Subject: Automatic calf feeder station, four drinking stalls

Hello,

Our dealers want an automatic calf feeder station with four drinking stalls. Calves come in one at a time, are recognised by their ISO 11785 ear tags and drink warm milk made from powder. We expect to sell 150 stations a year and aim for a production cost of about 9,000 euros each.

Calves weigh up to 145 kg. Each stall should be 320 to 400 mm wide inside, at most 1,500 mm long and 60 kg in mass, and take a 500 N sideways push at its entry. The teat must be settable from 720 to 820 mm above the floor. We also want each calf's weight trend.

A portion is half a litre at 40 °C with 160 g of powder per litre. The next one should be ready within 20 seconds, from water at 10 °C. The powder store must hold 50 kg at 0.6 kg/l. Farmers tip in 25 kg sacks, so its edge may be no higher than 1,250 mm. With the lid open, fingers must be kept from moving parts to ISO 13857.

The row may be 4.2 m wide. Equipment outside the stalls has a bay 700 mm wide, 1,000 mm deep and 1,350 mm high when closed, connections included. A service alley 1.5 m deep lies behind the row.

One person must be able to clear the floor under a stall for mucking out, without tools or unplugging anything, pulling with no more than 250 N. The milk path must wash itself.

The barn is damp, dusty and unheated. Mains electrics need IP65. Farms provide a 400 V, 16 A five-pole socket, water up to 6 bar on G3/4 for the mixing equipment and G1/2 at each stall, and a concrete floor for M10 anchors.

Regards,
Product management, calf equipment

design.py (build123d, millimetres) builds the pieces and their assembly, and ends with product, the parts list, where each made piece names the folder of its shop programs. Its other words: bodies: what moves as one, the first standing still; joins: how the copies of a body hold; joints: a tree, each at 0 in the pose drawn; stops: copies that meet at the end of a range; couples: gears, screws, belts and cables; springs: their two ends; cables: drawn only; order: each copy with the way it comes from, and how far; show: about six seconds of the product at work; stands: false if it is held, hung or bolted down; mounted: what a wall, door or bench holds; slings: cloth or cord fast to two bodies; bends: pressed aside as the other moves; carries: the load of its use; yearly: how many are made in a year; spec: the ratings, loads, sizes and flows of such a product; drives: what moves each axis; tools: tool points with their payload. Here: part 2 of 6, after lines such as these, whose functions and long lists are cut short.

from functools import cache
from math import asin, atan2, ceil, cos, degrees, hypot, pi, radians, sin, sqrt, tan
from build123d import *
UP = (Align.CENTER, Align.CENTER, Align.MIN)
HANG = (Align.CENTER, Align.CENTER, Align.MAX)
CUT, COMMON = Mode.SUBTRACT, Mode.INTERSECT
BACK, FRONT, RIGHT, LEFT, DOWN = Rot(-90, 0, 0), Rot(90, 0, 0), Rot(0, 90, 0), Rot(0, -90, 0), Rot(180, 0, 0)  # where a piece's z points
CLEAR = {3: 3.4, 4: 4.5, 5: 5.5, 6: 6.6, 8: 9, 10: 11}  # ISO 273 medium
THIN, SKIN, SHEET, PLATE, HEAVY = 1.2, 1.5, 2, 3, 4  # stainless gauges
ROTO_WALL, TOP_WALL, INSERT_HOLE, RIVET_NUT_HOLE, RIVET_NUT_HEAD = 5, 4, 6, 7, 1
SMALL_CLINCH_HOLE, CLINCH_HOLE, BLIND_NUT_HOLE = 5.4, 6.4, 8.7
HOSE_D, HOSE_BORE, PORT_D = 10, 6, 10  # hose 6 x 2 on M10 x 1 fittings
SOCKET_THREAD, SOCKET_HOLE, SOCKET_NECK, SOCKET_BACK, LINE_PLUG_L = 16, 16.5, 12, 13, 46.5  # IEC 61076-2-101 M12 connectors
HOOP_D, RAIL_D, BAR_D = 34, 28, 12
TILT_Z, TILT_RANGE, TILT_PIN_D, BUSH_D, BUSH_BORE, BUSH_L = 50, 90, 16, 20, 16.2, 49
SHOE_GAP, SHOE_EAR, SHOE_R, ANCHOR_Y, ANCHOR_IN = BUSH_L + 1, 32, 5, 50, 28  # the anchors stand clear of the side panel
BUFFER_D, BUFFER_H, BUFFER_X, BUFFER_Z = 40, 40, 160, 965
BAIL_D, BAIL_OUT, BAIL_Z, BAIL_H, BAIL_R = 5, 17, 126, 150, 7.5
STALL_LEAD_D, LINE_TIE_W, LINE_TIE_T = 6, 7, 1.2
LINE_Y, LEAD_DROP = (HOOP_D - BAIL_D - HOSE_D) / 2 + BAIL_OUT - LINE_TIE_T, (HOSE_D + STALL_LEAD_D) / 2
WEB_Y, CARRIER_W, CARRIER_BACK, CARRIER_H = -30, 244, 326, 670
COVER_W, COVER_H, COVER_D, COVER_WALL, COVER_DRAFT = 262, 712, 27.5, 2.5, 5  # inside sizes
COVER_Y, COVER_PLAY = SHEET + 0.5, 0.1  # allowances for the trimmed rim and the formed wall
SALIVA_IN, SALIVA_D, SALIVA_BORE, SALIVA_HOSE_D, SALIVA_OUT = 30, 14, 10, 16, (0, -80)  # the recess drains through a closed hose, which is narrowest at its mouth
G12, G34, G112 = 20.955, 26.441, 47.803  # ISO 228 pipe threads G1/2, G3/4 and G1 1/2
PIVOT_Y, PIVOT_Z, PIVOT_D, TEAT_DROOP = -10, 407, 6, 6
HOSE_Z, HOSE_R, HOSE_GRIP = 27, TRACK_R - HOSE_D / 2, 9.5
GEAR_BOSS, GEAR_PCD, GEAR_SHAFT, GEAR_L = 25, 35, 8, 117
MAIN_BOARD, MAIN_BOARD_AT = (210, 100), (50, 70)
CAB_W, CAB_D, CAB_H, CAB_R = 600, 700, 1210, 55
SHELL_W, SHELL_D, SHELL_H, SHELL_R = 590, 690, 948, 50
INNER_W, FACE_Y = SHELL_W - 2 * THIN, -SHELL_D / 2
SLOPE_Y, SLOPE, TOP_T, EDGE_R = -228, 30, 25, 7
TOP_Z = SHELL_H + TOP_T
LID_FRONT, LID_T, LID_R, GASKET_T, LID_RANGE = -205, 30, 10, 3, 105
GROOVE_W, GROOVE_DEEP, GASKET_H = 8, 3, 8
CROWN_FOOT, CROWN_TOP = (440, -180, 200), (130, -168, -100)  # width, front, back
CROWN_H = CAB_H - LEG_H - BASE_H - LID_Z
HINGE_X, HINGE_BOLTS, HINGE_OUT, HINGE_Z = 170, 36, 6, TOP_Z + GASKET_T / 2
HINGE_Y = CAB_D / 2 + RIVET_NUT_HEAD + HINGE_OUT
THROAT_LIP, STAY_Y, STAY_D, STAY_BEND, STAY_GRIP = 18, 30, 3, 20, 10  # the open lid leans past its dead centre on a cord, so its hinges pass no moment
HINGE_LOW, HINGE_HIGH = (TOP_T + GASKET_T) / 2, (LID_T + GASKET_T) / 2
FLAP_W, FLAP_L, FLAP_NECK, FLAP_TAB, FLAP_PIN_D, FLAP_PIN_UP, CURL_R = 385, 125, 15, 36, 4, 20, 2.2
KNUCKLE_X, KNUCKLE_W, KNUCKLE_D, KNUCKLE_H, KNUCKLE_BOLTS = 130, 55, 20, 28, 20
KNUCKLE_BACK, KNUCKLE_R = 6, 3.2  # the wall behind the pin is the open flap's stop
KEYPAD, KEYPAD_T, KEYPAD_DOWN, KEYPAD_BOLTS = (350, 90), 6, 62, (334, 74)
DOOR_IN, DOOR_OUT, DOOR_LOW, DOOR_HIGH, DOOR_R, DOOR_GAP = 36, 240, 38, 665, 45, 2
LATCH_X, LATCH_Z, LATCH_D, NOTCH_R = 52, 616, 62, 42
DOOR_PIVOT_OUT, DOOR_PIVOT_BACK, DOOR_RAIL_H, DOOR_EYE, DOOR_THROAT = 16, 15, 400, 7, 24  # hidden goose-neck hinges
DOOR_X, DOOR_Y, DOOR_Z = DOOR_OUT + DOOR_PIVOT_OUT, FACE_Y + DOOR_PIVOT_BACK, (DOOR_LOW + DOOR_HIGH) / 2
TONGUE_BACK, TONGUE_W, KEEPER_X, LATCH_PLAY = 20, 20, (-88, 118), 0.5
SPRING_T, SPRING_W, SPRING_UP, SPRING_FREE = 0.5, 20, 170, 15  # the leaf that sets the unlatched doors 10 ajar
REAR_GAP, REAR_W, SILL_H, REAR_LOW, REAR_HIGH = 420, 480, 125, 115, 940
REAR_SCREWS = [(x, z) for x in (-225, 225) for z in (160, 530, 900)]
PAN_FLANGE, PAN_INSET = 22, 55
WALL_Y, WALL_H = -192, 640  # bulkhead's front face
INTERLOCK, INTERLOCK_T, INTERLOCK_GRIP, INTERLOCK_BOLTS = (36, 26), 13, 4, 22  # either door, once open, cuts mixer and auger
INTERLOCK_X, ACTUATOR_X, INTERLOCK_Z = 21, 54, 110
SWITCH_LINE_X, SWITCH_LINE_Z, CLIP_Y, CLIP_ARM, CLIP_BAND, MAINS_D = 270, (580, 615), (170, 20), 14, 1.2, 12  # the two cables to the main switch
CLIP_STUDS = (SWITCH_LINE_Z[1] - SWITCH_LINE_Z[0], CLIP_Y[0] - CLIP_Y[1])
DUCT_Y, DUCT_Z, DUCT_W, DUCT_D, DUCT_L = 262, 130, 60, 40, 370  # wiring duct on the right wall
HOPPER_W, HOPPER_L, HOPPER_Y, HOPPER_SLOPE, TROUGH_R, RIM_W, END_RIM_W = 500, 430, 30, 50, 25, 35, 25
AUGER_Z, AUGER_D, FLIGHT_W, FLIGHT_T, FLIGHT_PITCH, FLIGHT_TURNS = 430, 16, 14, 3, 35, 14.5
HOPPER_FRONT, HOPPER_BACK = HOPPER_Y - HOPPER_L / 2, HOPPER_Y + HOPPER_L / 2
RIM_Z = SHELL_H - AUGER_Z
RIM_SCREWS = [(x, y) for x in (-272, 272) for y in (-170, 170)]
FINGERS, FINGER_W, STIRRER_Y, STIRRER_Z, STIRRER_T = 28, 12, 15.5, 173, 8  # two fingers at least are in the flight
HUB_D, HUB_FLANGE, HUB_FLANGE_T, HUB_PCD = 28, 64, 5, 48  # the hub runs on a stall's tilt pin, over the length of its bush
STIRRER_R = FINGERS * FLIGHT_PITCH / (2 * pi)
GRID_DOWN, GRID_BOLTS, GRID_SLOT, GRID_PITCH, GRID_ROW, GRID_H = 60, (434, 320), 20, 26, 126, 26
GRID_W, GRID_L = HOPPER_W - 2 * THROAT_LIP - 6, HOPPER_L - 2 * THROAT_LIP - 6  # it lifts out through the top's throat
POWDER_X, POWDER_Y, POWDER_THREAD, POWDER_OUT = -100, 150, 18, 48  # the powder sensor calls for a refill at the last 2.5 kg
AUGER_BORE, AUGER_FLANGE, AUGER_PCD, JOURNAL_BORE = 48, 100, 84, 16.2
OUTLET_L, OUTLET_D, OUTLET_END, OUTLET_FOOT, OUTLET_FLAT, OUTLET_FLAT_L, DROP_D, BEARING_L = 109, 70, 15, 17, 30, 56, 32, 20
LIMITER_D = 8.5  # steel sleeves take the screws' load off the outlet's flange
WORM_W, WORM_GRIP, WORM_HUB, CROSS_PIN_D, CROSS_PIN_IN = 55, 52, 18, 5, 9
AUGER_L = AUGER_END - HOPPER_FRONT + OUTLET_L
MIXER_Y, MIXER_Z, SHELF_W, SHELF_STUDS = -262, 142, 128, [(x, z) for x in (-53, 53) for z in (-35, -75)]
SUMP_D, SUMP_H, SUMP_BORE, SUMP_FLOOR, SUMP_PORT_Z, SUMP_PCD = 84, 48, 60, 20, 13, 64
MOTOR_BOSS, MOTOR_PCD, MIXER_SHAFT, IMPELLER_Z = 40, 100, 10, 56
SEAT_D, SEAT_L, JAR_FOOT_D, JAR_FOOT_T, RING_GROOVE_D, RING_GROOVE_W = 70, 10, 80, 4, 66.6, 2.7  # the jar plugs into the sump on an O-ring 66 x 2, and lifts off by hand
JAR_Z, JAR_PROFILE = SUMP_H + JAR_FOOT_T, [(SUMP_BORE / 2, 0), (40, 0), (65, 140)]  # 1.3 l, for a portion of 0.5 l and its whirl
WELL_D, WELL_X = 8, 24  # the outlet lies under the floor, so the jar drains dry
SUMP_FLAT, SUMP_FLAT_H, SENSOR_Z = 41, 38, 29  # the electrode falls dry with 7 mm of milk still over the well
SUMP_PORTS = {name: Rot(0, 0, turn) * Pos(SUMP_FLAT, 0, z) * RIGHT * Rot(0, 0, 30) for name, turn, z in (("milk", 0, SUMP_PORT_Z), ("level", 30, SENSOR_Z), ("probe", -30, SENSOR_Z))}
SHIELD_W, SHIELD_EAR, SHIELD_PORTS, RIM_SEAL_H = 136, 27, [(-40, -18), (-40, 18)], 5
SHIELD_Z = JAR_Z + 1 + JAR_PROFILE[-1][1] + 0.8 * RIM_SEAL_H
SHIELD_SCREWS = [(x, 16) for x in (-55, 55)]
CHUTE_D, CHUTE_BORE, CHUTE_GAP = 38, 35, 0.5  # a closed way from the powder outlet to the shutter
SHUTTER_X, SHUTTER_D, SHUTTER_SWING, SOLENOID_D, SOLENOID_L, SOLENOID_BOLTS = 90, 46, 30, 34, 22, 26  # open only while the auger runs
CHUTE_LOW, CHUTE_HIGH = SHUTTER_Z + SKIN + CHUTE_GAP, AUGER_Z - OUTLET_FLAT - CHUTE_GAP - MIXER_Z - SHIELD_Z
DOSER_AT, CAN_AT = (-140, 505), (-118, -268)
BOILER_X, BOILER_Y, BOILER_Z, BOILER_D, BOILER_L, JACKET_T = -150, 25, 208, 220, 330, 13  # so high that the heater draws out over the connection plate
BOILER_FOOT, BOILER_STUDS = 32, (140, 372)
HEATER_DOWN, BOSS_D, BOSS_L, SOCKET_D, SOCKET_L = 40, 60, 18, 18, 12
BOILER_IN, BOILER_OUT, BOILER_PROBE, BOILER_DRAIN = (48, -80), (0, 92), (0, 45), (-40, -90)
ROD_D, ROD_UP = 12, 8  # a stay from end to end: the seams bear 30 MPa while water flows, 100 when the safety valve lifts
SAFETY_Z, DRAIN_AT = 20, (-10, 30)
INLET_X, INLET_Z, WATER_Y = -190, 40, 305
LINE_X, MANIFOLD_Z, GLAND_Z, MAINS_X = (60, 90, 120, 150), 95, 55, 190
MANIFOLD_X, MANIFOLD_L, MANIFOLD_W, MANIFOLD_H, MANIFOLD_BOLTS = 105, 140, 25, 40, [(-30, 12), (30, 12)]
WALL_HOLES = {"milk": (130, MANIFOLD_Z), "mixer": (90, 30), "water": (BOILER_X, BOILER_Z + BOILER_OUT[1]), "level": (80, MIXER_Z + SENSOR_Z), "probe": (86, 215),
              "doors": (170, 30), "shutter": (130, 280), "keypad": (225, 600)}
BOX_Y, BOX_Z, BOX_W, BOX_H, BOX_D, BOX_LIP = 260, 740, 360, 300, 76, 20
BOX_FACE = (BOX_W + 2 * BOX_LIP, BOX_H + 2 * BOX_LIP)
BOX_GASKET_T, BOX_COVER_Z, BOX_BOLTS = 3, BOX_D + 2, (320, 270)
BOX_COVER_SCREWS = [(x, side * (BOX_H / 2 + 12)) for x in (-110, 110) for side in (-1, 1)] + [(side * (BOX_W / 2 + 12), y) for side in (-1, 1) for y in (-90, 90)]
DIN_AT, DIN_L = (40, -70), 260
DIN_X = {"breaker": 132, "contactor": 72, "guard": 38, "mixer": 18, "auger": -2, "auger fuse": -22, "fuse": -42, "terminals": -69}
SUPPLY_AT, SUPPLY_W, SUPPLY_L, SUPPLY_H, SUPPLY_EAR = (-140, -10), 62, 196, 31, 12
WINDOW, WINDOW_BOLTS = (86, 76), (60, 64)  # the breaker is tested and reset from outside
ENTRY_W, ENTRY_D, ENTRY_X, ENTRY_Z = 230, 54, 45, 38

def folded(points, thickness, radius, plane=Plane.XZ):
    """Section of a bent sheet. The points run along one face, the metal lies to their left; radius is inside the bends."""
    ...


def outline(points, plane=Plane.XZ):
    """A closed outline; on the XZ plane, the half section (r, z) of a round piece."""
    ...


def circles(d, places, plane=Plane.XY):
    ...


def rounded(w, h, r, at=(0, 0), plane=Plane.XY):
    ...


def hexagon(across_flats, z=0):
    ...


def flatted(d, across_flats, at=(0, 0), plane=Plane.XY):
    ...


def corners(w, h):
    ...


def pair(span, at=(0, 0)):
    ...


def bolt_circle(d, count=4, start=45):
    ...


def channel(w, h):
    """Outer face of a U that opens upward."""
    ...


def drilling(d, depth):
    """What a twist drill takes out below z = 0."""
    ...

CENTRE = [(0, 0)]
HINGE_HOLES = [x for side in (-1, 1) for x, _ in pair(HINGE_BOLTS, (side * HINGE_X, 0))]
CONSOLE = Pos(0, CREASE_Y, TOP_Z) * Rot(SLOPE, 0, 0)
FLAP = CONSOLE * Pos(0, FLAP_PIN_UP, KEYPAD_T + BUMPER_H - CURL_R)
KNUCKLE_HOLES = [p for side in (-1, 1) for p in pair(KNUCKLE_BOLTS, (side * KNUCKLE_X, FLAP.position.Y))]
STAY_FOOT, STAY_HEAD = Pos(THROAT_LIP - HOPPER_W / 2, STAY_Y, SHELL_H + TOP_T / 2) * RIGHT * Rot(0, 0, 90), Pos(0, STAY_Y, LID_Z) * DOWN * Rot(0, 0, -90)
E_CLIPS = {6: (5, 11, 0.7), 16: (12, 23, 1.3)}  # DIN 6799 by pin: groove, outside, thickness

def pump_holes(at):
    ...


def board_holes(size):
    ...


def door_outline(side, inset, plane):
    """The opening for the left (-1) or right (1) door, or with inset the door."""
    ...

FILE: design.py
def make_top_frame():
    """Carries the hopper by its rim; origin over the hopper's middle, on the upper face."""
    front, back = SLOPE_Y + 10 - HOPPER_Y, SHELL_D / 2 - THIN - 1 - HOPPER_Y
    with BuildPart() as frame:
        extrude(folded(channel(-INNER_W, -PAN_FLANGE), SHEET, SHEET), HOPPER_L / 2, both=True)
        with BuildSketch() as plan:
            with Locations((0, (front + back) / 2)):
                Rectangle(INNER_W - 6 * SHEET, back - front)
            fillet(plan.vertices().group_by(Axis.Y)[-1], SHELL_R - 2)
        extrude(amount=-SHEET)
        extrude(rounded(HOPPER_W + 10, HOPPER_L + 6, 3), -SHEET, mode=CUT)
        extrude(circles(CLEAR[5], RIM_SCREWS), -SHEET, mode=CUT)
    return frame.part


WALL_STUDS, SHIELD_NUTS = [(x, MIXER_Z + z) for x, z in SHELF_STUDS], [(x, MIXER_Z + SHIELD_Z + z) for x, z in SHIELD_SCREWS]
WALL_GLANDS = [(SWITCH_LINE_X, z) for z in SWITCH_LINE_Z]


def make_bulkhead():
    holes = [(AUGER_FLANGE + 4, [(0, AUGER_Z)]), (6, WALL_STUDS), (SMALL_CLINCH_HOLE, SHIELD_NUTS), (GEAR_BOSS + 0.3, [DOSER_AT]), (CLEAR[4], pump_holes(DOSER_AT)),
             (20, WALL_HOLES.values()), (20.3, WALL_GLANDS)]
    with BuildPart() as wall:
        extrude(folded(channel(INNER_W, PAN_FLANGE), SHEET, SHEET, Plane.XY.offset(PAN_FLANGE + 4)), WALL_H - PAN_FLANGE - 4)
        with Locations((0, SHEET / 2, SHEET)):
            Box(INNER_W - 6 * SHEET, SHEET, 2 * PAN_FLANGE, align=UP)
        for d, places in holes:
            extrude(circles(d, places, Plane.XZ), -SHEET, mode=CUT)
    return wall.part


def make_connection_plate():
    """The connection plate across the foot of the rear opening; y is up."""
    holes = [(G34 + 0.6, [(INLET_X, INLET_Z)]), (17, [(x, MANIFOLD_Z) for x in LINE_X]), (SOCKET_HOLE, [(x, GLAND_Z) for x in LINE_X]), (20.3, [(MAINS_X, GLAND_Z)]),
             (20, [DRAIN_AT]), (CLEAR[5], [(MANIFOLD_X + x, MANIFOLD_Z + z) for x, z in MANIFOLD_BOLTS])]
    with BuildPart() as sill:
        extrude(rounded(REAR_W, SILL_H - SHEET, 2, (0, (SILL_H + SHEET) / 2)), SHEET)
        for d, places in holes:
            extrude(circles(d, places), SHEET, mode=CUT)
    return sill.part


def make_rear_panel():
    with BuildPart() as panel:
        extrude(rounded(REAR_W, REAR_HIGH - REAR_LOW, 8, (0, (REAR_HIGH + REAR_LOW) / 2)), THIN)
        extrude(circles(CLEAR[5], REAR_SCREWS), THIN, mode=CUT)
        extrude(rounded(WINDOW[0] + 6, WINDOW[1] + 6, 6, (DIN_X["breaker"], BOX_Z - DIN_AT[1])), THIN, mode=CUT)
        with BuildSketch():
            with Locations((0, REAR_LOW + 100), (0, AUGER_Z + 100)):
                with GridLocations(110, 16, 3, 4):
                    SlotOverall(90, 6)  # vents
        extrude(amount=THIN, mode=CUT)
    return panel.part


def gasket_ring(width, z):
    with BuildSketch(Plane.XY.offset(z)) as ring:
        RectangleRounded(HOPPER_W + 16 + width, HOPPER_L + 14 + width, 28 + width / 2)
        RectangleRounded(HOPPER_W + 16 - width, HOPPER_L + 14 - width, 28 - width / 2, mode=CUT)
    return ring.sketch


@cache
def top_body(inset):
    """The blue top with its sloping console, or with inset the room in it."""
    knee = (SLOPE_Y - inset * tan(radians(SLOPE / 2)), SHELL_H + inset)
    toe = (knee[0] - 200, knee[1] - 200 * tan(radians(SLOPE)))
    with BuildPart() as groove:
        extrude(gasket_ring(GROOVE_W + 2 * inset, TOP_Z - GROOVE_DEEP - inset), TOP_T)
        fillet(groove.edges().group_by(Axis.Z)[0], 1 + inset)
    with BuildPart() as body:
        extrude(folded([toe, knee, (CAB_D, knee[1])], TOP_T - 2 * inset, 2 + inset, Plane.YZ), CAB_W, both=True)
        with BuildSketch():
            RectangleRounded(CAB_W - 2 * inset, CAB_D - 2 * inset, CAB_R - inset)
            with Locations((0, HOPPER_Y)):
                RectangleRounded(HOPPER_W - 2 * (THROAT_LIP - inset), HOPPER_L - 2 * (THROAT_LIP - inset), 15 + inset, mode=CUT)
        extrude(amount=CAB_H, mode=COMMON)
        flats = body.faces().filter_by(lambda f: abs(f.normal_at().Z) > 0.5)
        walls = [e for f in body.faces() - flats for e in f.edges()]
        fillet([e for e in flats.edges() if e in walls], EDGE_R - inset)
        with Locations((0, HOPPER_Y)):
            add(groove.part, mode=CUT)
    return body.part


KEYPAD_SCREWS = [(x, y - KEYPAD_DOWN) for x, y in corners(*KEYPAD_BOLTS)]
KEYPAD_LEAD = (100, -KEYPAD_DOWN)
TOP_SCREWS = [(x, HOPPER_Y + y) for x, y in RIM_SCREWS]


def make_top():
    console = Plane(CONSOLE)
    with BuildPart() as top:
        add(top_body(0))
        add(top_body(TOP_WALL), mode=CUT)
        extrude(circles(12, [KEYPAD_LEAD], console), -TOP_T - 1, mode=CUT)
        extrude(circles(2.7, KEYPAD_SCREWS, console), -TOP_WALL - 1, mode=CUT)
        extrude(circles(2.7, KNUCKLE_HOLES, Plane.XY.offset(TOP_Z)), -TOP_WALL - 1, mode=CUT)
        extrude(circles(INSERT_HOLE, TOP_SCREWS, Plane.XY.offset(SHELL_H)), TOP_WALL, mode=CUT)
        extrude(circles(RIVET_NUT_HOLE, [(x, HINGE_Z - HINGE_LOW) for x in HINGE_HOLES], Plane.XZ.offset(-CAB_D / 2)), TOP_WALL, mode=CUT)
        extrude(circles(RIVET_NUT_HOLE, CENTRE, Plane(STAY_FOOT)), -TOP_WALL, mode=CUT)
    return top.part


@cache
def lid_body(inset):
    """The hopper lid with its hipped crown, or with inset the room in it."""
    with BuildPart() as crown:
        for (w, front, back), z in ((CROWN_FOOT, LID_T), (CROWN_TOP, CROWN_H)):
            with BuildSketch(Plane.XY.offset(z)):
                with Locations((0, (front + back) / 2)):
                    Rectangle(w, back - front)
        loft(ruled=True)
    with BuildPart() as body:
        with Locations((0, 0, LID_T - inset)):
            Box(CAB_W, CAB_D, CROWN_H, align=UP)
        for face in crown.faces().sort_by(Axis.Z)[1:]:
            split(bisect_by=Plane(face.center(), z_dir=face.normal_at()).offset(-inset), keep=Keep.BOTTOM)
        fillet(body.edges() - body.edges().group_by(Axis.Z)[0], 2 * LID_R - inset)
        extrude(rounded(CAB_W - 2 * inset, CAB_D / 2 - LID_FRONT - 2 * inset, CAB_R - inset, (0, (CAB_D / 2 + LID_FRONT) / 2), Plane.XY.offset(inset)), LID_T - 2 * inset)
        under, upper = body.faces().filter_by(Axis.Z).sort_by(Axis.Z)[:2]
        fillet(under.edges() + upper.outer_wire().edges(), LID_R - inset)
        fillet(body.faces().filter_by(Axis.Z).sort_by(Axis.Z)[1].inner_wires()[0].edges(), LID_R + inset)
    return body.part


def make_lid():
    with BuildPart() as lid:
        add(lid_body(0))
        add(lid_body(ROTO_WALL), mode=CUT)
        extrude(circles(RIVET_NUT_HOLE, [(x, LID_T / 2) for x in HINGE_HOLES], Plane.XZ.offset(-CAB_D / 2)), ROTO_WALL, mode=CUT)
        extrude(circles(RIVET_NUT_HOLE, [(0, STAY_Y)]), ROTO_WALL, mode=CUT)
    return lid.part


def make_lid_gasket():
    # A dust seal of soft foam, tight in its groove; the lid's weight, 2 kPa, squeezes it by a quarter
    with BuildPart() as gasket:
        extrude(gasket_ring(GROOVE_W + 1, 0), GASKET_H)
    return gasket.part


LUG_L, LUG_AXIS = 23, 3


def make_lid_stay():
    # Taut between its two eyes when the lid is open; under the shut lid it lies in a bight over the guard grid
    foot, head = ((seat * Pos(LUG_L, 0, RIVET_NUT_HEAD + LUG_AXIS)).position for seat in (STAY_FOOT, STAY_HEAD))
    pin = Vector(0, HINGE_Y, HINGE_Z)
    taut = (pin + (head - pin).rotate(Axis.X, -LID_RANGE) - foot).length
    bight, grip = Vector(0, (taut - (head - foot).length + (4 - pi) * STAY_BEND) / 2), Vector(0, STAY_GRIP)
    with BuildPart() as stay:
        with BuildLine() as path:
            FilletPolyline(foot - grip, foot + bight, head + bight, head - grip, radius=STAY_BEND)
        sweep(circles(STAY_D, CENTRE, Plane(foot - grip, z_dir=grip)), path=path.line)
    return stay.part


def make_flap():
    """Origin on its pins."""
    with BuildPart() as flap:
        with BuildSketch(Plane.XY.offset(CURL_R)):
            with Locations((0, -FLAP_NECK - FLAP_L / 2)):
                RectangleRounded(FLAP_W, FLAP_L, 10)
            with Locations(*pair(2 * KNUCKLE_X, (0, -FLAP_NECK / 2))):
                Rectangle(FLAP_TAB - 6, FLAP_NECK)
        extrude(amount=SHEET)
        with BuildSketch(Plane.XZ):
            with Locations(*pair(2 * KNUCKLE_X, (0, CURL_R + SHEET / 2))):
                Rectangle(FLAP_TAB, SHEET)
        revolve(axis=Axis((0, 0, 0), (-1, 0, 0)), revolution_arc=270)  # curls
    return flap.part


KNUCKLE_PIN_Z, KNUCKLE_FLOOR = FLAP.position.Z - TOP_Z, 5


def knuckle_pocket():
    return rounded(FLAP_TAB + 1, 2 * KNUCKLE_D, KNUCKLE_R, (0, KNUCKLE_BACK - KNUCKLE_D))


def make_flap_knuckle():
    with BuildPart() as knuckle:
        extrude(rounded(KNUCKLE_W, KNUCKLE_D, 3), KNUCKLE_H)
        extrude(Pos(0, 0, KNUCKLE_FLOOR) * knuckle_pocket(), KNUCKLE_H, mode=CUT)
        extrude(circles(FLAP_PIN_D - 0.05, [(0, KNUCKLE_PIN_Z)], Plane.YZ), KNUCKLE_W, both=True, mode=CUT)
        extrude(circles(3.8, pair(KNUCKLE_BOLTS)), KNUCKLE_FLOOR, mode=CUT)
    return knuckle.part


# Doors
def make_door(side):
    with BuildPart() as door:
        extrude(door_outline(side, DOOR_GAP, Plane((-side * DOOR_X, -DOOR_Z, 0))), -THIN)
    return door.part


def make_door_rail():
    """With a goose-neck at each end; x runs along the door, y toward the jamb, z inward."""
    reach, root = DOOR_PIVOT_BACK - THIN, -DOOR_THROAT - 20
    throat, back = reach + DOOR_THROAT, reach + DOOR_THROAT + 2 * DOOR_EYE
    with BuildPart() as rail:
        extrude(folded(channel(DOOR_RAIL_H, back), PLATE, PLATE), -root, both=True)
        with BuildSketch(Plane.YZ) as neck:
            Polygon((root, 0), (-DOOR_THROAT, 0), (-DOOR_THROAT, throat), (-DOOR_EYE, throat), (-DOOR_EYE, reach), (DOOR_EYE, reach), (DOOR_EYE, back), (root, back), align=None)
            fillet(neck.vertices().group_by(Axis.Y)[-2], 3)
            fillet(neck.vertices().group_by(Axis.Y)[-1], 18)
            with Locations((0, reach)):
                Circle(DOOR_EYE)
                Circle(PIVOT_D / 2 + 0.05, mode=CUT)
        extrude(amount=DOOR_RAIL_H, both=True, mode=COMMON)
    return rail.part


ARM_H = DOOR_RAIL_H + 2 * (1.6 + HEAVY)


def make_door_arm():
    """Reaches from the bulkhead to a door's two pivots; x is upright."""
    reach = WALL_Y - DOOR_Y
    with BuildPart() as arm:
        extrude(folded(channel(ARM_H, reach + 9), HEAVY, SHOE_R), 50, both=True)
        with BuildSketch(Plane.YZ) as plan:
            Polygon((-42, 0), (7, 0), (7, reach + 9), (-9, reach + 9), (-42, 25), align=None)
            fillet(plan.vertices().group_by(Axis.Y)[-1], 5)
            with Locations((0, reach)):
                Circle(PIVOT_D / 2 + 0.05, mode=CUT)
        extrude(amount=ARM_H, both=True, mode=COMMON)
    return arm.part


def make_keeper():
    """A Z on the door that hooks behind the latch tongue, with a ramp that leads it in; origin over the tongue's middle."""
    hook, web = TONGUE_BACK + PLATE + LATCH_PLAY - THIN, TONGUE_W / 2 + 3
    with BuildPart() as keeper:
        extrude(folded([(-18, hook + 4), (-6, hook), (web, hook), (web, 0), (web + 20, 0)], SHEET, SHEET, Plane.YZ), 10, both=True)
    return keeper.part


def make_door_stop():
    """Behind the middle post; both doors shut against it."""
    with BuildPart() as stop:
        extrude(rounded(2 * DOOR_IN + 28, 400, 6), SKIN)
        extrude(circles(6, [(0, -SPRING_UP)]), SKIN, mode=CUT)
    return stop.part


def make_door_spring():
    """Lies on the door stop, and reaches round it to both doors."""
    arm = [(14, 0), (40, 10), (72, -SKIN - 0.4), (82, 2)]
    with BuildPart() as spring:
        extrude(folded([(-x, z) for x, z in arm[::-1]] + arm, SPRING_T, 3), SPRING_W / 2, both=True)
        ends = spring.edges().filter_by(lambda e: e.length < 2 * SPRING_T and abs(e.center().X) > arm[-1][0] - 1)
        fillet(ends, 4)
        Hole(CLEAR[6] / 2)
    return spring.part


def make_latch_tongue():
    left, right = KEEPER_X[0] - 10 - LATCH_X, KEEPER_X[1] + 10 - LATCH_X
    with BuildPart() as tongue:
        extrude(rounded(right - left, TONGUE_W, 6, ((left + right) / 2, 0)), PLATE)
        Box(8.2, 8.2, 3 * PLATE, mode=CUT)
    return tongue.part


# Hopper and auger: origin on the auger's axis
def trough(out):
    """Corners of the hopper's V, out beyond its inner face."""
    tip, half = -(TROUGH_R + out) / cos(radians(HOPPER_SLOPE)), HOPPER_W / 2 - THIN + out
    shoulder = tip + half * tan(radians(HOPPER_SLOPE))
    return [(-half, shoulder), (0, tip), (half, shoulder)]


GRID_Z = RIM_Z - GRID_DOWN
POWDER_SEAT = Pos(POWDER_X, POWDER_Y, trough(THIN)[1][1] - POWDER_X * tan(radians(HOPPER_SLOPE))) * Rot(0, 180 + HOPPER_SLOPE, 0)


def make_hopper():
    half, rim = HOPPER_W / 2, RIM_Z - THIN
    with BuildPart() as hopper:
        extrude(folded([(-half - RIM_W, rim), (-half, rim), *trough(THIN), (half, rim), (half + RIM_W, rim)], THIN, [SHEET, SHEET, TROUGH_R, SHEET, SHEET]), HOPPER_L / 2 - THIN, both=True)
        extrude(circles(CLEAR[6], RIM_SCREWS, Plane.XY.offset(rim)), THIN, mode=CUT)
        extrude(circles(POWDER_THREAD + 0.3, CENTRE, Plane(POWDER_SEAT)), 2 * THIN, both=True, mode=CUT)
    return hopper.part


def make_hopper_end():
    """y is up, z points outward, where its rim lies on the top frame."""
    v, below_rim = trough(THIN + 3), RIM_Z - 20
    with BuildPart() as end:
        with BuildSketch():
            Polygon((v[0][0], below_rim), *v, (v[2][0], below_rim), align=None)
            Circle(AUGER_FLANGE / 2 + 2)
            Circle(AUGER_BORE / 2, mode=CUT)
        extrude(amount=THIN)
        extrude(folded([(below_rim, 0), (RIM_Z, 0), (RIM_Z, END_RIM_W)], THIN, SHEET, Plane.YZ), v[2][0], both=True)
        extrude(circles(BLIND_NUT_HOLE, bolt_circle(AUGER_PCD)), THIN, mode=CUT)
    return end.part


HUB_SCREWS = bolt_circle(HUB_PCD, 3, 30)


def make_stirrer_wheel():
    """The auger's flight turns it like a worm wheel; it breaks the arch that fat powder builds over the trough."""
    rim = STIRRER_R - 18
    with BuildPart() as wheel:
        with BuildSketch():
            Circle(rim)
            with PolarLocations(84, 6):
                Circle(27, mode=CUT)
            with PolarLocations(STIRRER_R - 12, FINGERS):
                SlotCenterToCenter(24, FINGER_W)
                Polygon((-8, -FINGER_W - 1), (6, -FINGER_W / 2), (6, FINGER_W / 2), (-8, FINGER_W + 1), align=None)  # the stalled auger's 1.4 kN give this root 35 MPa
        extrude(amount=STIRRER_T)
        Hole(HUB_D / 2 + 0.1)
        extrude(circles(CLEAR[5], HUB_SCREWS), STIRRER_T, mode=CUT)
    return wheel.part


HUB_NOSE = [(HUB_D / 2 - 1, BUSH_L / 2), (HUB_D / 2, BUSH_L / 2 - 1), (HUB_D / 2, -STIRRER_T / 2), (HUB_FLANGE / 2, -STIRRER_T / 2)]
HUB_TAIL = [(HUB_D / 2 - 1, -BUSH_L / 2), (HUB_D / 2, 1 - BUSH_L / 2), (HUB_D / 2, -STIRRER_T / 2 - HUB_FLANGE_T), (HUB_FLANGE / 2, -STIRRER_T / 2 - HUB_FLANGE_T)]


def make_stirrer_hub():
    """100 N at the wheel's fingers cock it with 16 N m, which press its bore with 2.4 MPa."""
    with BuildPart() as hub:
        revolve(outline([(0, BUSH_L / 2), *HUB_NOSE, *HUB_TAIL[::-1], (0, -BUSH_L / 2)]))
        Hole(BUSH_BORE / 2)
        extrude(circles(CLEAR[5], HUB_SCREWS), -BUSH_L, mode=CUT)
    return hub.part


def make_stirrer_bar():
    """Two of them, from end to end of the hopper, carry the hub between them."""
    with BuildPart() as bar:
        Box(34, HOPPER_L - 2 * THIN, HEAVY, align=UP)
        extrude(circles(TILT_PIN_D + 0.2, [(0, STIRRER_Y)]), HEAVY, mode=CUT)
    return bar.part


def make_guard_grid():
    """A tray with two ribs; a sack of 25 kg on one of them gives 100 MPa."""
    with BuildPart() as grid:
        extrude(folded(channel(GRID_W, GRID_H), SHEET, SHEET), GRID_L / 2 - 3 * SHEET, both=True)
        extrude(folded(channel(GRID_L, GRID_H), SHEET, SHEET, Plane.YZ), GRID_W / 2 - 3 * SHEET, both=True)
        with BuildSketch():
            with GridLocations(GRID_PITCH, GRID_ROW, 16, 3):
                SlotOverall(GRID_ROW - 14, GRID_SLOT, rotation=90)
        extrude(amount=SHEET, mode=CUT)
        extrude(circles(CLEAR[5], corners(*GRID_BOLTS)), SHEET, mode=CUT)
    return grid.part


def make_grid_rib():
    """y is up."""
    with BuildPart() as rib:
        Box(GRID_W - 2 * SHEET, GRID_H - SHEET, PLATE, align=(Align.CENTER, Align.MIN, Align.CENTER))
        chamfer(rib.edges().filter_by(Axis.Z).group_by(Axis.Y)[0], 3)
    return rib.part


def make_grid_bracket():
    """Origin on the hopper's right wall, under the grid."""
    screw = GRID_BOLTS[0] / 2 - HOPPER_W / 2 + THIN
    with BuildPart() as bracket:
        extrude(folded([(0, -45), (0, 0), (screw - 10, 0)], PLATE, PLATE), 20, both=True)
        extrude(circles(CLINCH_HOLE, [(screw, 0)]), -PLATE, mode=CUT)
    return bracket.part


def make_auger_shaft():
    """z runs from the driven end to the outlet."""
    with BuildPart() as shaft:
        Cylinder(AUGER_D / 2, AUGER_L, align=UP)
        chamfer(shaft.edges().filter_by(GeomType.CIRCLE), 1)
        extrude(circles(CROSS_PIN_D, [(0, CROSS_PIN_IN)], Plane.YZ), AUGER_D, both=True, mode=CUT)
    return shaft.part


FLIGHT_R = (AUGER_D + FLIGHT_W) / 2 + 0.1


def make_auger_flight():
    with BuildPart() as flight:
        with BuildLine() as path:
            for turn in range(ceil(FLIGHT_TURNS)):
                Helix(FLIGHT_PITCH, min(1, FLIGHT_TURNS - turn) * FLIGHT_PITCH, FLIGHT_R, center=(0, 0, turn * FLIGHT_PITCH))
        with BuildSketch(Plane((FLIGHT_R, 0, 0), x_dir=(1, 0, 0), z_dir=(0, 1, 0))):
            Rectangle(FLIGHT_W, FLIGHT_T)
        sweep(path=path.wire(), is_frenet=True)
    return flight.part


def make_auger_bearing():
    with BuildPart() as bearing:
        revolve(outline([(0, -1), (AUGER_BORE / 2 - 0.2, -1), (AUGER_BORE / 2 - 0.2, 0), (AUGER_FLANGE / 2, 0), (AUGER_FLANGE / 2, BEARING_L), (0, BEARING_L)]))
        revolve(outline([(0, -1), (15.5, -1), (15, 0), (15, 7), (0, 7)]), mode=CUT)  # seat of a seal DIN 3760 16 x 30 x 7
        Hole(JOURNAL_BORE / 2)
        extrude(circles(CLEAR[6], bolt_circle(AUGER_PCD)), BEARING_L, mode=CUT)
    return bearing.part


OUTLET_PROFILE = [(OUTLET_D / 2 - 2, OUTLET_L), (OUTLET_D / 2, OUTLET_L - 2), (OUTLET_D / 2, OUTLET_FOOT), (AUGER_FLANGE / 2, OUTLET_FOOT)]


def make_powder_outlet():
    with BuildPart() as outlet:
        revolve(outline([(0, OUTLET_L), *OUTLET_PROFILE, (AUGER_FLANGE / 2, 0), (0, 0)]))
        Cylinder(AUGER_BORE / 2, OUTLET_L - OUTLET_END, align=UP, mode=CUT)
        Hole(JOURNAL_BORE / 2)
        extrude(circles(DROP_D, [(0, HOPPER_FRONT - MIXER_Y)], Plane.XZ), OUTLET_D, mode=CUT)
        with Locations((0, -OUTLET_FLAT - OUTLET_D / 2, OUTLET_L)):
            Box(OUTLET_D, OUTLET_D, OUTLET_FLAT_L, align=HANG, mode=CUT)  # the chute slides under this flat
        extrude(circles(LIMITER_D, bolt_circle(AUGER_PCD)), OUTLET_FOOT, mode=CUT)
    return outlet.part


# Mixer
def make_mixer_shelf():
    back = WALL_Y - MIXER_Y
    with BuildPart() as shelf:
        extrude(folded([(back, -90), (back, 0), (-SHELF_W / 2, 0)], HEAVY, SHOE_R, Plane.YZ), SHELF_W / 2, both=True)
        fillet(shelf.edges().filter_by(Axis.Z).group_by(Axis.Y)[0], 20)
        Hole(MOTOR_BOSS / 2 + 0.2)
        extrude(circles(CLEAR[6], bolt_circle(MOTOR_PCD)), -HEAVY, mode=CUT)
        extrude(circles(CLEAR[6], SHELF_STUDS, Plane.XZ), -back, mode=CUT)
        with Locations(*[Pos(x, y, -HEAVY) * DOWN for x, y in bolt_circle(SUMP_PCD)]):
            CounterSinkHole(CLEAR[4] / 2, 4.5, HEAVY, 90)
    return shelf.part


SUMP_INSIDE = [(SEAT_D / 2 + 0.7, SUMP_H), (SEAT_D / 2, SUMP_H - 2), (SEAT_D / 2, SUMP_H - SEAT_L), (SUMP_BORE / 2, SUMP_H - SEAT_L), (SUMP_BORE / 2, SUMP_FLOOR),
               (11.5, SUMP_FLOOR), (11, SUMP_FLOOR - 1), (11, SUMP_FLOOR - 8), (8, SUMP_FLOOR - 8)]  # for a seal DIN 3760 10 x 22 x 7
SUMP_PILOT = [(MOTOR_BOSS / 2 + 0.6, 0), (MOTOR_BOSS / 2 + 0.1, 0.5), (MOTOR_BOSS / 2 + 0.1, 3), (8, 3)]
LEAK_D, LEAK_Z = 4, 7.5


def make_mixer_sump():
    with BuildPart() as sump:
        revolve(outline([(SUMP_D / 2, 0), (SUMP_D / 2, SUMP_H), *SUMP_INSIDE, *SUMP_PILOT[::-1]]))
        for name, port in SUMP_PORTS.items():
            seat = Plane(port)
            with Locations(Plane((seat.origin.X, seat.origin.Y, 0), x_dir=(0, 0, 1), z_dir=seat.z_dir)):
                Box(2 * SUMP_FLAT_H, SUMP_D, 5, align=UP, mode=CUT)  # a flat for the sealing ring
            extrude(circles(PORT_D, CENTRE, seat), -10 if name == "milk" else -SUMP_FLAT / 2, mode=CUT)
        with Locations(SUMP_PORTS["milk"]):
            add(drilling(PORT_D - 1, SUMP_FLAT - WELL_X), mode=CUT)
        with Locations((WELL_X, 0, SUMP_FLOOR)):
            add(drilling(WELL_D, SUMP_FLOOR - SUMP_PORT_Z), mode=CUT)
        extrude(circles(LEAK_D, [(0, LEAK_Z)], Plane.XZ), SUMP_D, mode=CUT)
        extrude(circles(4, bolt_circle(SUMP_PCD)), 10, mode=CUT)
        extrude(circles(3.3, bolt_circle(SUMP_PCD)), 13, mode=CUT)
    return sump.part


JAR_FOOT_PROFILE = [(SEAT_D / 2 - 0.6, 0.2 - SEAT_L), (SEAT_D / 2 - 0.1, 0.7 - SEAT_L), (SEAT_D / 2 - 0.1, 0), (JAR_FOOT_D / 2, 0)]

RING_GROOVE_Z = (-(SEAT_L + RING_GROOVE_W) / 2, -(SEAT_L - RING_GROOVE_W) / 2)


def make_jar_foot():
    low, high = RING_GROOVE_Z
    with BuildPart() as foot:
        revolve(outline([(0, JAR_FOOT_PROFILE[0][1]), *JAR_FOOT_PROFILE, (JAR_FOOT_D / 2, JAR_FOOT_T), (0, JAR_FOOT_T)]))
        revolve(outline([(RING_GROOVE_D / 2, low), (SEAT_D, low), (SEAT_D, high), (RING_GROOVE_D / 2, high)]), mode=CUT)
        Hole(SUMP_BORE / 2)
    return foot.part


def make_mixer_jar():
    """A cup of 1 mm sheet that stands on z = 0; the profile is its inside."""
    with BuildPart() as jar:
        revolve(folded([(r, z + 1) for r, z in JAR_PROFILE[::-1]], 1, 4))
    return jar.part


def make_impeller():
    with BuildPart() as impeller:
        extrude(folded([(-28, 14), (-18, 0), (18, 0), (28, 14)], SHEET, SHEET), 8, both=True)
        with BuildSketch():
            Circle(3.1)
            with Locations((5.6, 0)):
                Rectangle(6, 8, mode=CUT)  # the shaft's flat
        extrude(amount=SHEET, mode=CUT)
    return impeller.part


SOLENOID_SCREWS = [(0, -SOLENOID_BOLTS / 2), (0, SOLENOID_BOLTS / 2)]


def make_fly_shield():
    """The jar's lid, on two thumb screws; its slots set the squeeze of the rim's seal."""
    back = WALL_Y - MIXER_Y
    with BuildPart() as shield:
        extrude(folded([(-SHIELD_W / 2, 0), (back, 0), (back, SHIELD_EAR)], SHEET, SHEET, Plane.YZ), SHIELD_W / 2, both=True)
        fillet(shield.edges().filter_by(Axis.Z).group_by(Axis.Y)[0], 60)
        extrude(rounded(SHUTTER_X + 38, 42, 12, (SHUTTER_X / 2, 0)), SHEET)
        Hole(CHUTE_D / 2)
        extrude(circles(PORT_D + 0.3, SHIELD_PORTS), SHEET, mode=CUT)
        extrude(circles(2, [(x - 22, y - 48) for x, y in corners(6, 6)]), SHEET, mode=CUT)  # vents, too fine for flies
        extrude(circles(8, [(SHUTTER_X, 0)]), SHEET, mode=CUT)
        extrude(circles(CLEAR[3], [(SHUTTER_X, y) for _, y in SOLENOID_SCREWS]), SHEET, mode=CUT)
        with BuildSketch(Plane.XZ.offset(-back)):
            with Locations(*SHIELD_SCREWS):
                SlotCenterToCenter(4, CLEAR[4], rotation=90)
        extrude(amount=SHEET, mode=CUT)
    return shield.part


def make_powder_chute():
    return make_sleeve(CHUTE_D, CHUTE_BORE, CHUTE_HIGH - CHUTE_LOW)


def make_chute_web():
    """Holds the chute over the shutter's slit; x runs from the jar's axis, y is up."""
    near, foot, far = CHUTE_D / 2, SHUTTER_D / 2 + 4, 55
    with BuildPart() as web:
        extrude(outline([(near, 8), (foot, 8), (foot, SHEET), (far, SHEET), (far, 8), (foot, 40), (near, 40)], Plane.XY), PLATE / 2, both=True)
    return web.part


def make_shutter():
    with BuildPart() as shutter:
        with BuildSketch():
            SlotCenterPoint((-SHUTTER_X / 2, 0), (0, 0), 13)
            with Locations((-SHUTTER_X, 0)):
                Circle(SHUTTER_D / 2)
        extrude(amount=SKIN)
        extrude(flatted(4.2, 3.1), SKIN, mode=CUT)
    return shutter.part


GALLERY_Z = 16


def make_milk_manifold():
    """y is up, z points into the cabinet."""
    outlets, end = [(x - MANIFOLD_X, 0) for x in LINE_X], Plane.YZ.offset(-MANIFOLD_L / 2)
    with BuildPart() as manifold:
        Box(MANIFOLD_L, MANIFOLD_H, MANIFOLD_W, align=UP)
        extrude(circles(PORT_D - 1, [(0, GALLERY_Z)], end), MANIFOLD_L, mode=CUT)
        extrude(circles(PORT_D, [(0, GALLERY_Z)], end.offset(MANIFOLD_L)), -10, mode=CUT)  # plugged; a brush goes through
        extrude(circles(PORT_D, [(0, GALLERY_Z)], end), 10, mode=CUT)
        extrude(circles(PORT_D - 1, outlets), GALLERY_Z - 2.7, mode=CUT)
        extrude(circles(PORT_D, outlets), 10, mode=CUT)
        extrude(circles(5, MANIFOLD_BOLTS), 13, mode=CUT)
        extrude(circles(4.2, MANIFOLD_BOLTS), MANIFOLD_W, mode=CUT)
    return manifold.part


# Boiler, 12 l, open to the jar: 0.3 bar while water flows; its safety valve lifts at 1 bar, and drains it when turned
def make_boiler_shell():
    with BuildPart() as shell:
        Cylinder(BOILER_D / 2, BOILER_L)
        Hole(BOILER_D / 2 - SHEET)
    return shell.part


REAR_SOCKETS = [(-x, z) for x, z in (BOILER_IN, BOILER_PROBE, BOILER_DRAIN)]


def make_boiler_end(rear):
    """With its foot; y is up, z points away from the water."""
    r, low = BOILER_D / 2 + 6, SHEET - BOILER_Z
    holes = [(G112 + 2.5, [(0, -HEATER_DOWN)]), (14.3, REAR_SOCKETS)] if rear else [(14.3, [BOILER_OUT])]
    with BuildPart() as end:
        Cylinder(r, PLATE, align=UP)
        extrude(folded([(low, BOILER_FOOT), (low, 0), (0, 0)], PLATE, HEAVY, Plane.YZ), BOILER_STUDS[0] / 2 + 15, both=True)
        extrude(circles(8, pair(BOILER_STUDS[0], (0, (BOILER_STUDS[1] - BOILER_L) / 2)), Plane.XZ), BOILER_Z, mode=CUT)
        for d, places in [*holes, (ROD_D + 0.3, [(0, ROD_UP)])]:
            extrude(circles(d, places), PLATE, mode=CUT)
    return end.part


def make_boiler_stay():
    return make_sleeve(ROD_D, 0, BOILER_L + 2 * PLATE + 8, Align.CENTER)


def make_heater_boss():
    with BuildPart() as boss:
        Cylinder(BOSS_D / 2, BOSS_L, align=UP)
        Hole(G112 / 2)
    return boss.part


def make_boiler_socket():
    with BuildPart() as socket:
        Cylinder(SOCKET_D / 2, SOCKET_L, align=UP)
        Cylinder(7, 2, align=HANG)  # pilot
        Hole(PORT_D / 2)
    return socket.part


# Control box
RAIL_STUDS = pair(DIN_L - 20, DIN_AT)
SUPPLY_HOLES = [(0, side * (SUPPLY_L + SUPPLY_EAR) / 2) for side in (-1, 1)]
SUPPLY_STUDS = [(SUPPLY_AT[0], SUPPLY_AT[1] + y) for _, y in SUPPLY_HOLES]
MAIN_POSTS = [(MAIN_BOARD_AT[0] + x, MAIN_BOARD_AT[1] + y) for x, y in board_holes(MAIN_BOARD)]
WINDOW_AT = (DIN_X["breaker"], DIN_AT[1])
WINDOW_SCREWS = [(WINDOW_AT[0] + x, WINDOW_AT[1] + y) for x, y in corners(*WINDOW_BOLTS)]


def make_box_stand():
    """Two of them are welded in from side to side of the shell."""
    with BuildPart() as stand:
        Box(INNER_W, 30, PLATE, align=HANG)
        extrude(circles(6, pair(BOX_BOLTS[0])), -PLATE, mode=CUT)
    return stand.part


def make_control_box():
    y, lip = BOX_H / 2, BOX_D - THIN
    holes = [(CLEAR[6], corners(*BOX_BOLTS)), (CLINCH_HOLE, BOX_COVER_SCREWS[:4]), (4, RAIL_STUDS + SUPPLY_STUDS), (4.2, MAIN_POSTS)]
    with BuildPart() as box:
        extrude(folded([(-y - BOX_LIP, lip), (-y, lip), (-y, 0), (y, 0), (y, lip), (y + BOX_LIP, lip)], THIN, THIN, Plane.YZ), BOX_W / 2 - THIN, both=True)
        for d, places in holes:
            extrude(circles(d, places), BOX_D, mode=CUT)
        extrude(rounded(ENTRY_W, ENTRY_D, 8, (ENTRY_X, ENTRY_Z), Plane.XZ), -y, mode=CUT)
    return box.part


def make_box_end():
    """Welded all round to the box, and dressed flush under the gasket; origin on its outer face."""
    with BuildPart() as end:
        extrude(folded([(0, 0), (0, BOX_D - THIN), (BOX_LIP, BOX_D - THIN)], THIN, THIN), BOX_FACE[1] / 2, both=True)
        extrude(circles(CLINCH_HOLE, [(x - BOX_W / 2, y) for x, y in BOX_COVER_SCREWS[-2:]]), BOX_D, mode=CUT)
    return end.part


def make_box_gasket():
    """Closed-cell EPDM foam, squeezed by a third."""
    with BuildPart() as gasket:
        extrude(rounded(*BOX_FACE, 4), BOX_GASKET_T)
        extrude(rounded(BOX_W, BOX_H, 4), BOX_GASKET_T, mode=CUT)
        extrude(circles(CLEAR[5], BOX_COVER_SCREWS), BOX_GASKET_T, mode=CUT)
    return gasket.part


def make_box_cover():
    with BuildPart() as cover:
        extrude(rounded(*BOX_FACE, 4), SKIN)
        extrude(rounded(72, 46, 1, WINDOW_AT), SKIN, mode=CUT)  # DIN 43880, four modules
        extrude(circles(CLEAR[5], BOX_COVER_SCREWS), SKIN, mode=CUT)
        extrude(circles(SMALL_CLINCH_HOLE, WINDOW_SCREWS), SKIN, mode=CUT)
    return cover.part


# Standard parts
BUTTON_HEADS = {3: 5.7, 4: 7.6, 5: 9.5, 6: 10.5}
KEYS = {3: 2, 4: 2.5, 5: 3, 6: 4, 8: 5}


def make_button_screw(d, length):
    r, h = BUTTON_HEADS[d] / 2, 0.55 * d
    with BuildPart() as screw:
        revolve(outline([(0, -length), (d / 2, -length), (d / 2, 0), (r, 0), (r, h / 6), (0.75 * r, 0.7 * h), (r / 2, h), (0, h)]))
        extrude(hexagon(KEYS[d], h), -h / 2, mode=CUT)
    return screw.part


def make_washer_screw():
    with BuildPart() as screw:
        Cylinder(9, 1.6, align=UP)
        with Locations((0, 0, 1.6)):
            add(make_button_screw(6, 20))
    return screw.part


def make_cap_screw(d, length):
    with BuildPart() as screw:
        Cylinder(0.75 * d + 0.5, d, align=UP)
        Cylinder(d / 2, length, align=HANG)
        extrude(hexagon(KEYS[d] + 1, d), -d / 2, mode=CUT)
    return screw.part


def make_sunk_screw(d, length):
    with BuildPart() as screw:
        revolve(outline([(0, -length), (d / 2, -length), (d / 2, -0.62 * d), (1.12 * d, 0), (0, 0)]))
        extrude(hexagon(KEYS[d]), -d / 3, mode=CUT)
    return screw.part


def make_hex_bolt(d, length, across_flats, head):
    with BuildPart() as bolt:
        extrude(hexagon(across_flats), head)
        Cylinder(d / 2, length, align=HANG)
    return bolt.part


def make_tapping_screw(length):
    with BuildPart() as screw:
        revolve(outline([(0, -length), (0.35, -length), (1.75, 2.8 - length), (1.75, 0), (3.3, 0), (3.3, 1.7), (2.25, 2.9), (0, 2.9)]))
    return screw.part


def make_thumb_screw():
    with BuildPart() as screw:
        revolve(outline([(0, -12), (2, -12), (2, 0), (4, 0), (4, 1), (8, 1), (8, 4), (0, 4)]))
    return screw.part


def make_sleeve(d, bore, length, align=UP):
    """Washers, inserts, standoffs, seals and hoses; without a bore, pins, studs, magnets and bumpers."""
    with BuildPart() as sleeve:
        Cylinder(d / 2, length, align=align)
        if bore:
            Hole(bore / 2)
    return sleeve.part


def make_weld_stud():
    with BuildPart() as stud:
        Cylinder(2.75, 1, align=UP)
        Cylinder(2, 10, align=UP)
    return stud.part


def make_switch_plate():
    """Stiffens the strip between the doors under the two safety switches."""
    with BuildPart() as plate:
        extrude(rounded(2 * INTERLOCK_X + INTERLOCK[1], INTERLOCK[0] + 20, 3), SKIN)
    return plate.part


def make_clip_plate():
    with BuildPart() as plate:
        extrude(rounded(*(span + 16 for span in CLIP_STUDS), 3), SKIN)
        extrude(circles(4, corners(*CLIP_STUDS)), SKIN, mode=CUT)
    return plate.part


def make_o_ring(bore, cord):
    with BuildPart() as ring:
        Torus((bore + cord) / 2, cord / 2)
    return ring.part


def make_tilt_buffer():
    with BuildPart() as buffer:
        Cylinder(BUFFER_D / 2, BUFFER_H, align=HANG)
        Hole(4, 10)
    return buffer.part


def make_cover_post():
    length = COVER_Y + COVER_D - WEB_Y
    with BuildPart() as post:
        extrude(hexagon(7), length)
        Cylinder(2, 8, align=HANG)
        extrude(circles(4, CENTRE, Plane.XY.offset(length)), -12, mode=CUT)
    return post.part


def make_nut(d, across_flats, height):
    with BuildPart() as nut:
        extrude(hexagon(across_flats), height)
        Hole(d / 2)
    return nut.part


def make_flange_nut():
    with BuildPart() as nut:
        Cylinder(7.1, 1.2, align=UP)
        extrude(hexagon(10), 6)
        Hole(3)
    return nut.part


def make_clinch_nut(d=5, hole=CLINCH_HOLE, body=8.7):
    with BuildPart() as nut:
        revolve(outline([(d / 2, -0.9), (hole / 2, -0.9), (hole / 2, 0), (body / 2, 0), (body / 2, 2), (d / 2, 2)]))
    return nut.part


def make_blind_nut():
    with BuildPart() as nut:
        revolve(outline([(3, -0.9), (BLIND_NUT_HOLE / 2, -0.9), (BLIND_NUT_HOLE / 2, 0), (5.5, 0), (5.5, 12), (0, 12), (0, 9), (3, 9)]))
    return nut.part


def make_rivet_nut(wall):
    """As set, with its collar behind the wall."""
    r = RIVET_NUT_HOLE / 2
    with BuildPart() as nut:
        revolve(outline([(2.8, RIVET_NUT_HEAD), (5, RIVET_NUT_HEAD), (5, 0), (r, 0), (r, -wall), (4.7, -wall), (4.7, -wall - 1.3), (r, -wall - 1.3), (r, -wall - 7),
                         (2.5, -wall - 7), (2.5, -wall - 1.5), (2.8, -wall - 1.5)]))
    return nut.part


def make_e_clip(pin):
    groove, outside, thickness = E_CLIPS[pin]
    with BuildPart() as clip:
        with BuildSketch():
            Circle(outside / 2)
            Circle(groove / 2, mode=CUT)
            Rectangle(outside, 0.8 * groove, align=(Align.MIN, Align.CENTER), mode=CUT)
        extrude(amount=thickness)
    return clip.part


def make_gland(thread, cable, length=8):
    with BuildPart() as gland:
        revolve(outline([(0, -length), (thread / 2, -length), (thread / 2, 5.5), (thread / 2 + 2.3, 5.5), (thread / 2 + 2.3, 16), (thread / 2, 22), (0, 22)]))
        extrude(hexagon(thread + 3), 3.5)
        Hole(cable / 2)
    return gland.part


def make_line_socket():
    """Origin on the panel's inner face; z points out."""
    with BuildPart() as socket:
        extrude(hexagon(20), -4)
        Cylinder(7, SOCKET_BACK, align=HANG)
        Cylinder(SOCKET_THREAD / 2, SOCKET_NECK, align=UP)
        with Locations((0, 0, SOCKET_NECK)):
            Hole(6, 9)
    return socket.part


def make_line_plug():
    with BuildPart() as plug:
        revolve(outline([(0, -8.5), (6, -8.5), (6, 0), (10, 0), (10, 6), (9.5, 6), (9.5, LINE_PLUG_L - 12), (7, LINE_PLUG_L), (0, LINE_PLUG_L)]))
    return plug.part


def make_cable_clip():
    axis = [(CLIP_ARM, MAINS_D / 2 + CLIP_BAND)]
    with BuildPart() as clip:
        extrude(rounded(CLIP_ARM + 7, 10, 1, ((CLIP_ARM - 5) / 2, 0)), 2 * CLIP_BAND)
        extrude(circles(MAINS_D + 2 * CLIP_BAND, axis, Plane.XZ), 5, both=True)
        extrude(circles(MAINS_D, axis, Plane.XZ), 5, both=True, mode=CUT)
        Hole(CLEAR[4] / 2)
    return clip.part


def make_line_tie():
    """A figure of eight, drawn tight round hose and lead and round a hose guide's wire; origin on the hose's axis."""
    wire = [(0, HOOP_D / 2 + BAIL_OUT - LINE_Y)]
    with BuildPart() as tie:
        for band, mode in ((LINE_TIE_T, Mode.ADD), (0, CUT)):
            hose_r, lead_r = HOSE_D / 2 + band, STALL_LEAD_D / 2 + band
            with BuildSketch(Plane.YZ):
                Circle(hose_r)
                with Locations((0, -LEAD_DROP)):
                    Circle(lead_r)
                Polygon((hose_r, 0), (-hose_r, 0), (-lead_r, -LEAD_DROP), (lead_r, -LEAD_DROP), align=None)
            extrude(amount=LINE_TIE_W / 2, both=True, mode=mode)
            extrude(circles(BAIL_D + 2 * band, wire), LINE_TIE_W / 2, both=True, mode=mode)
        with Locations((0, 0, -LEAD_DROP - (STALL_LEAD_D + LINE_TIE_T) / 2)):
            Box(10, 8, 6, align=HANG)  # its lock
    return tie.part


def make_wiring_duct():
    with BuildPart() as duct:
        Box(DUCT_D, DUCT_W, DUCT_L, align=UP)
        Box(DUCT_D - 3, DUCT_W - 3, DUCT_L, align=UP, mode=CUT)
    return duct.part


def make_grommet(length, width):
    """Lines a hole or slot in 2 mm sheet."""
    with BuildPart() as grommet:
        for grow, z, high, mode in ((0, 0, SHEET, Mode.ADD), (5, -1.5, 1.5, Mode.ADD), (5, SHEET, 1.5, Mode.ADD), (-5, -1.5, SHEET + 3, CUT)):
            plane = Plane.XY.offset(z)
            extrude(circles(width + grow, CENTRE, plane) if length == width else rounded(length + grow, width + grow, 7 + grow / 2, plane=plane), high, mode=mode)
    return grommet.part


def make_lug(hole, cord=0):
    """A crimped eye, on the earth wire or the lid's cord."""
    with BuildPart() as lug:
        Cylinder(6, 1, align=UP)
        with Locations((8, 0, 0)):
            Box(12, 6, 1, align=UP)
        with Locations((LUG_L - 6, 0, 0)):
            Box(12, 6, 2 * LUG_AXIS, align=UP)
        Hole(hole / 2)
        if cord:
            extrude(circles(cord, [(0, LUG_AXIS)], Plane.YZ.offset(LUG_L)), -STAY_GRIP, mode=CUT)
    return lug.part


# Hose fittings
BARB_D, FITTING_L, ELBOW_Z, ELBOW_L = 6.4, 23, 8, 24


def cap_nut(plane, hose=HOSE_D):
    """Section of the knurled nut that clamps a hose on its barb."""
    with BuildSketch(plane) as ring:
        Circle(hose / 2 + 2)
        Circle(hose / 2, mode=CUT)
    return ring.sketch


def make_hose_fitting(thread=PORT_D, length=8, hose=HOSE_D):
    with BuildPart() as fitting:
        revolve(outline([(0, -length), (thread / 2, -length), (thread / 2, 0), (BARB_D / 2, 0), (BARB_D / 2, FITTING_L - 4), (2.8, FITTING_L), (0, FITTING_L)]))
        extrude(hexagon(round(thread) + 3), 5)
        extrude(cap_nut(Plane.XY.offset(5), hose), 13)
        Hole(2.25)
    return fitting.part


def make_screw_plug():
    with BuildPart() as plug:
        Cylinder(7, 3, align=UP)
        Cylinder(PORT_D / 2, 8, align=HANG)
        extrude(hexagon(5, 3), -5, mode=CUT)
    return plug.part


DRAIN_TAIL_L = 30


def make_saliva_drain():
    """Spin-welded into the recess's wall from behind, flush with its face."""
    r = SALIVA_D / 2
    with BuildPart() as drain:
        revolve(outline([(0, 0), (r, 0), (r, -ROTO_WALL), (12, -ROTO_WALL), (12, -ROTO_WALL - 3), (6.3, -ROTO_WALL - 3), (6.3, 4 - DRAIN_TAIL_L), (5.7, -DRAIN_TAIL_L), (0, -DRAIN_TAIL_L)]))
        Hole(SALIVA_BORE / 2)
    return drain.part


def make_hose_elbow():
    with BuildPart() as elbow:
        Cylinder(PORT_D / 2, 8, align=HANG)
        Cylinder(6.5, ELBOW_Z + 7.5, align=UP)
        extrude(circles(BARB_D, [(0, ELBOW_Z)], Plane.YZ), ELBOW_L)
        extrude(cap_nut(Plane((3, 0, ELBOW_Z), z_dir=(1, 0, 0))), 17)
        extrude(circles(4.5, [(0, ELBOW_Z)], Plane.YZ), ELBOW_L, mode=CUT)
        extrude(circles(6, CENTRE, Plane.XY.offset(-8)), ELBOW_Z + 11, mode=CUT)
    return elbow.part


TEE_HUB, TEE_ARM, LINK_L, CHECK_L, PINCH_HOSE_L, HOSE_TAIL = 5, 20, 35, 30, 140, 42


def make_hose_tee():
    with BuildPart() as tee:
        Box(2 * TEE_HUB, 2 * TEE_HUB, 2 * TEE_HUB)
        Cylinder(BARB_D / 2, 2 * TEE_ARM)
        extrude(circles(BARB_D, CENTRE, Plane.YZ), -TEE_ARM)
        Hole(2.4)
        extrude(circles(4.5, CENTRE, Plane.YZ), -TEE_ARM, mode=CUT)
    return tee.part


def make_check_valve():
    with BuildPart() as valve:
        revolve(outline([(2.25, 15), (BARB_D / 2, 15), (BARB_D / 2, 0), (6, 0), (10, -5), (10, 5 - CHECK_L), (6, -CHECK_L), (BARB_D / 2, -CHECK_L), (BARB_D / 2, -CHECK_L - 15), (2.25, -CHECK_L - 15)]))
    return valve.part


def make_pump_hose(inlet):
    with BuildPart() as hose:
        with BuildLine() as path:
            Line((HOSE_TAIL, HOSE_R), (0, HOSE_R))
            CenterArc((0, 0), HOSE_R, 90, 180)
            Line((0, -HOSE_R), (inlet, -HOSE_R))
        with BuildSketch(Plane((HOSE_TAIL, HOSE_R, 0), z_dir=(1, 0, 0))):
            Circle(HOSE_D / 2)
            Circle(HOSE_BORE / 2, mode=CUT)
        sweep(path=path.line)
    return hose.part


# Drives
def make_gear_motor():
    with BuildPart() as motor:
        revolve(outline([(0, -8), (GEAR_SHAFT / 2 + 0.05, -8), (GEAR_SHAFT / 2 + 0.05, 2.5), (GEAR_BOSS / 2, 2.5), (GEAR_BOSS / 2, 0), (21, 0), (21, -50), (20, -50), (20, -52),
                         (20.9, -52), (20.9, -GEAR_L), (7, -GEAR_L), (7, -GEAR_L - 2), (0, -GEAR_L - 2)]))
        extrude(circles(4, bolt_circle(GEAR_PCD)), -8, mode=CUT)
    return motor.part
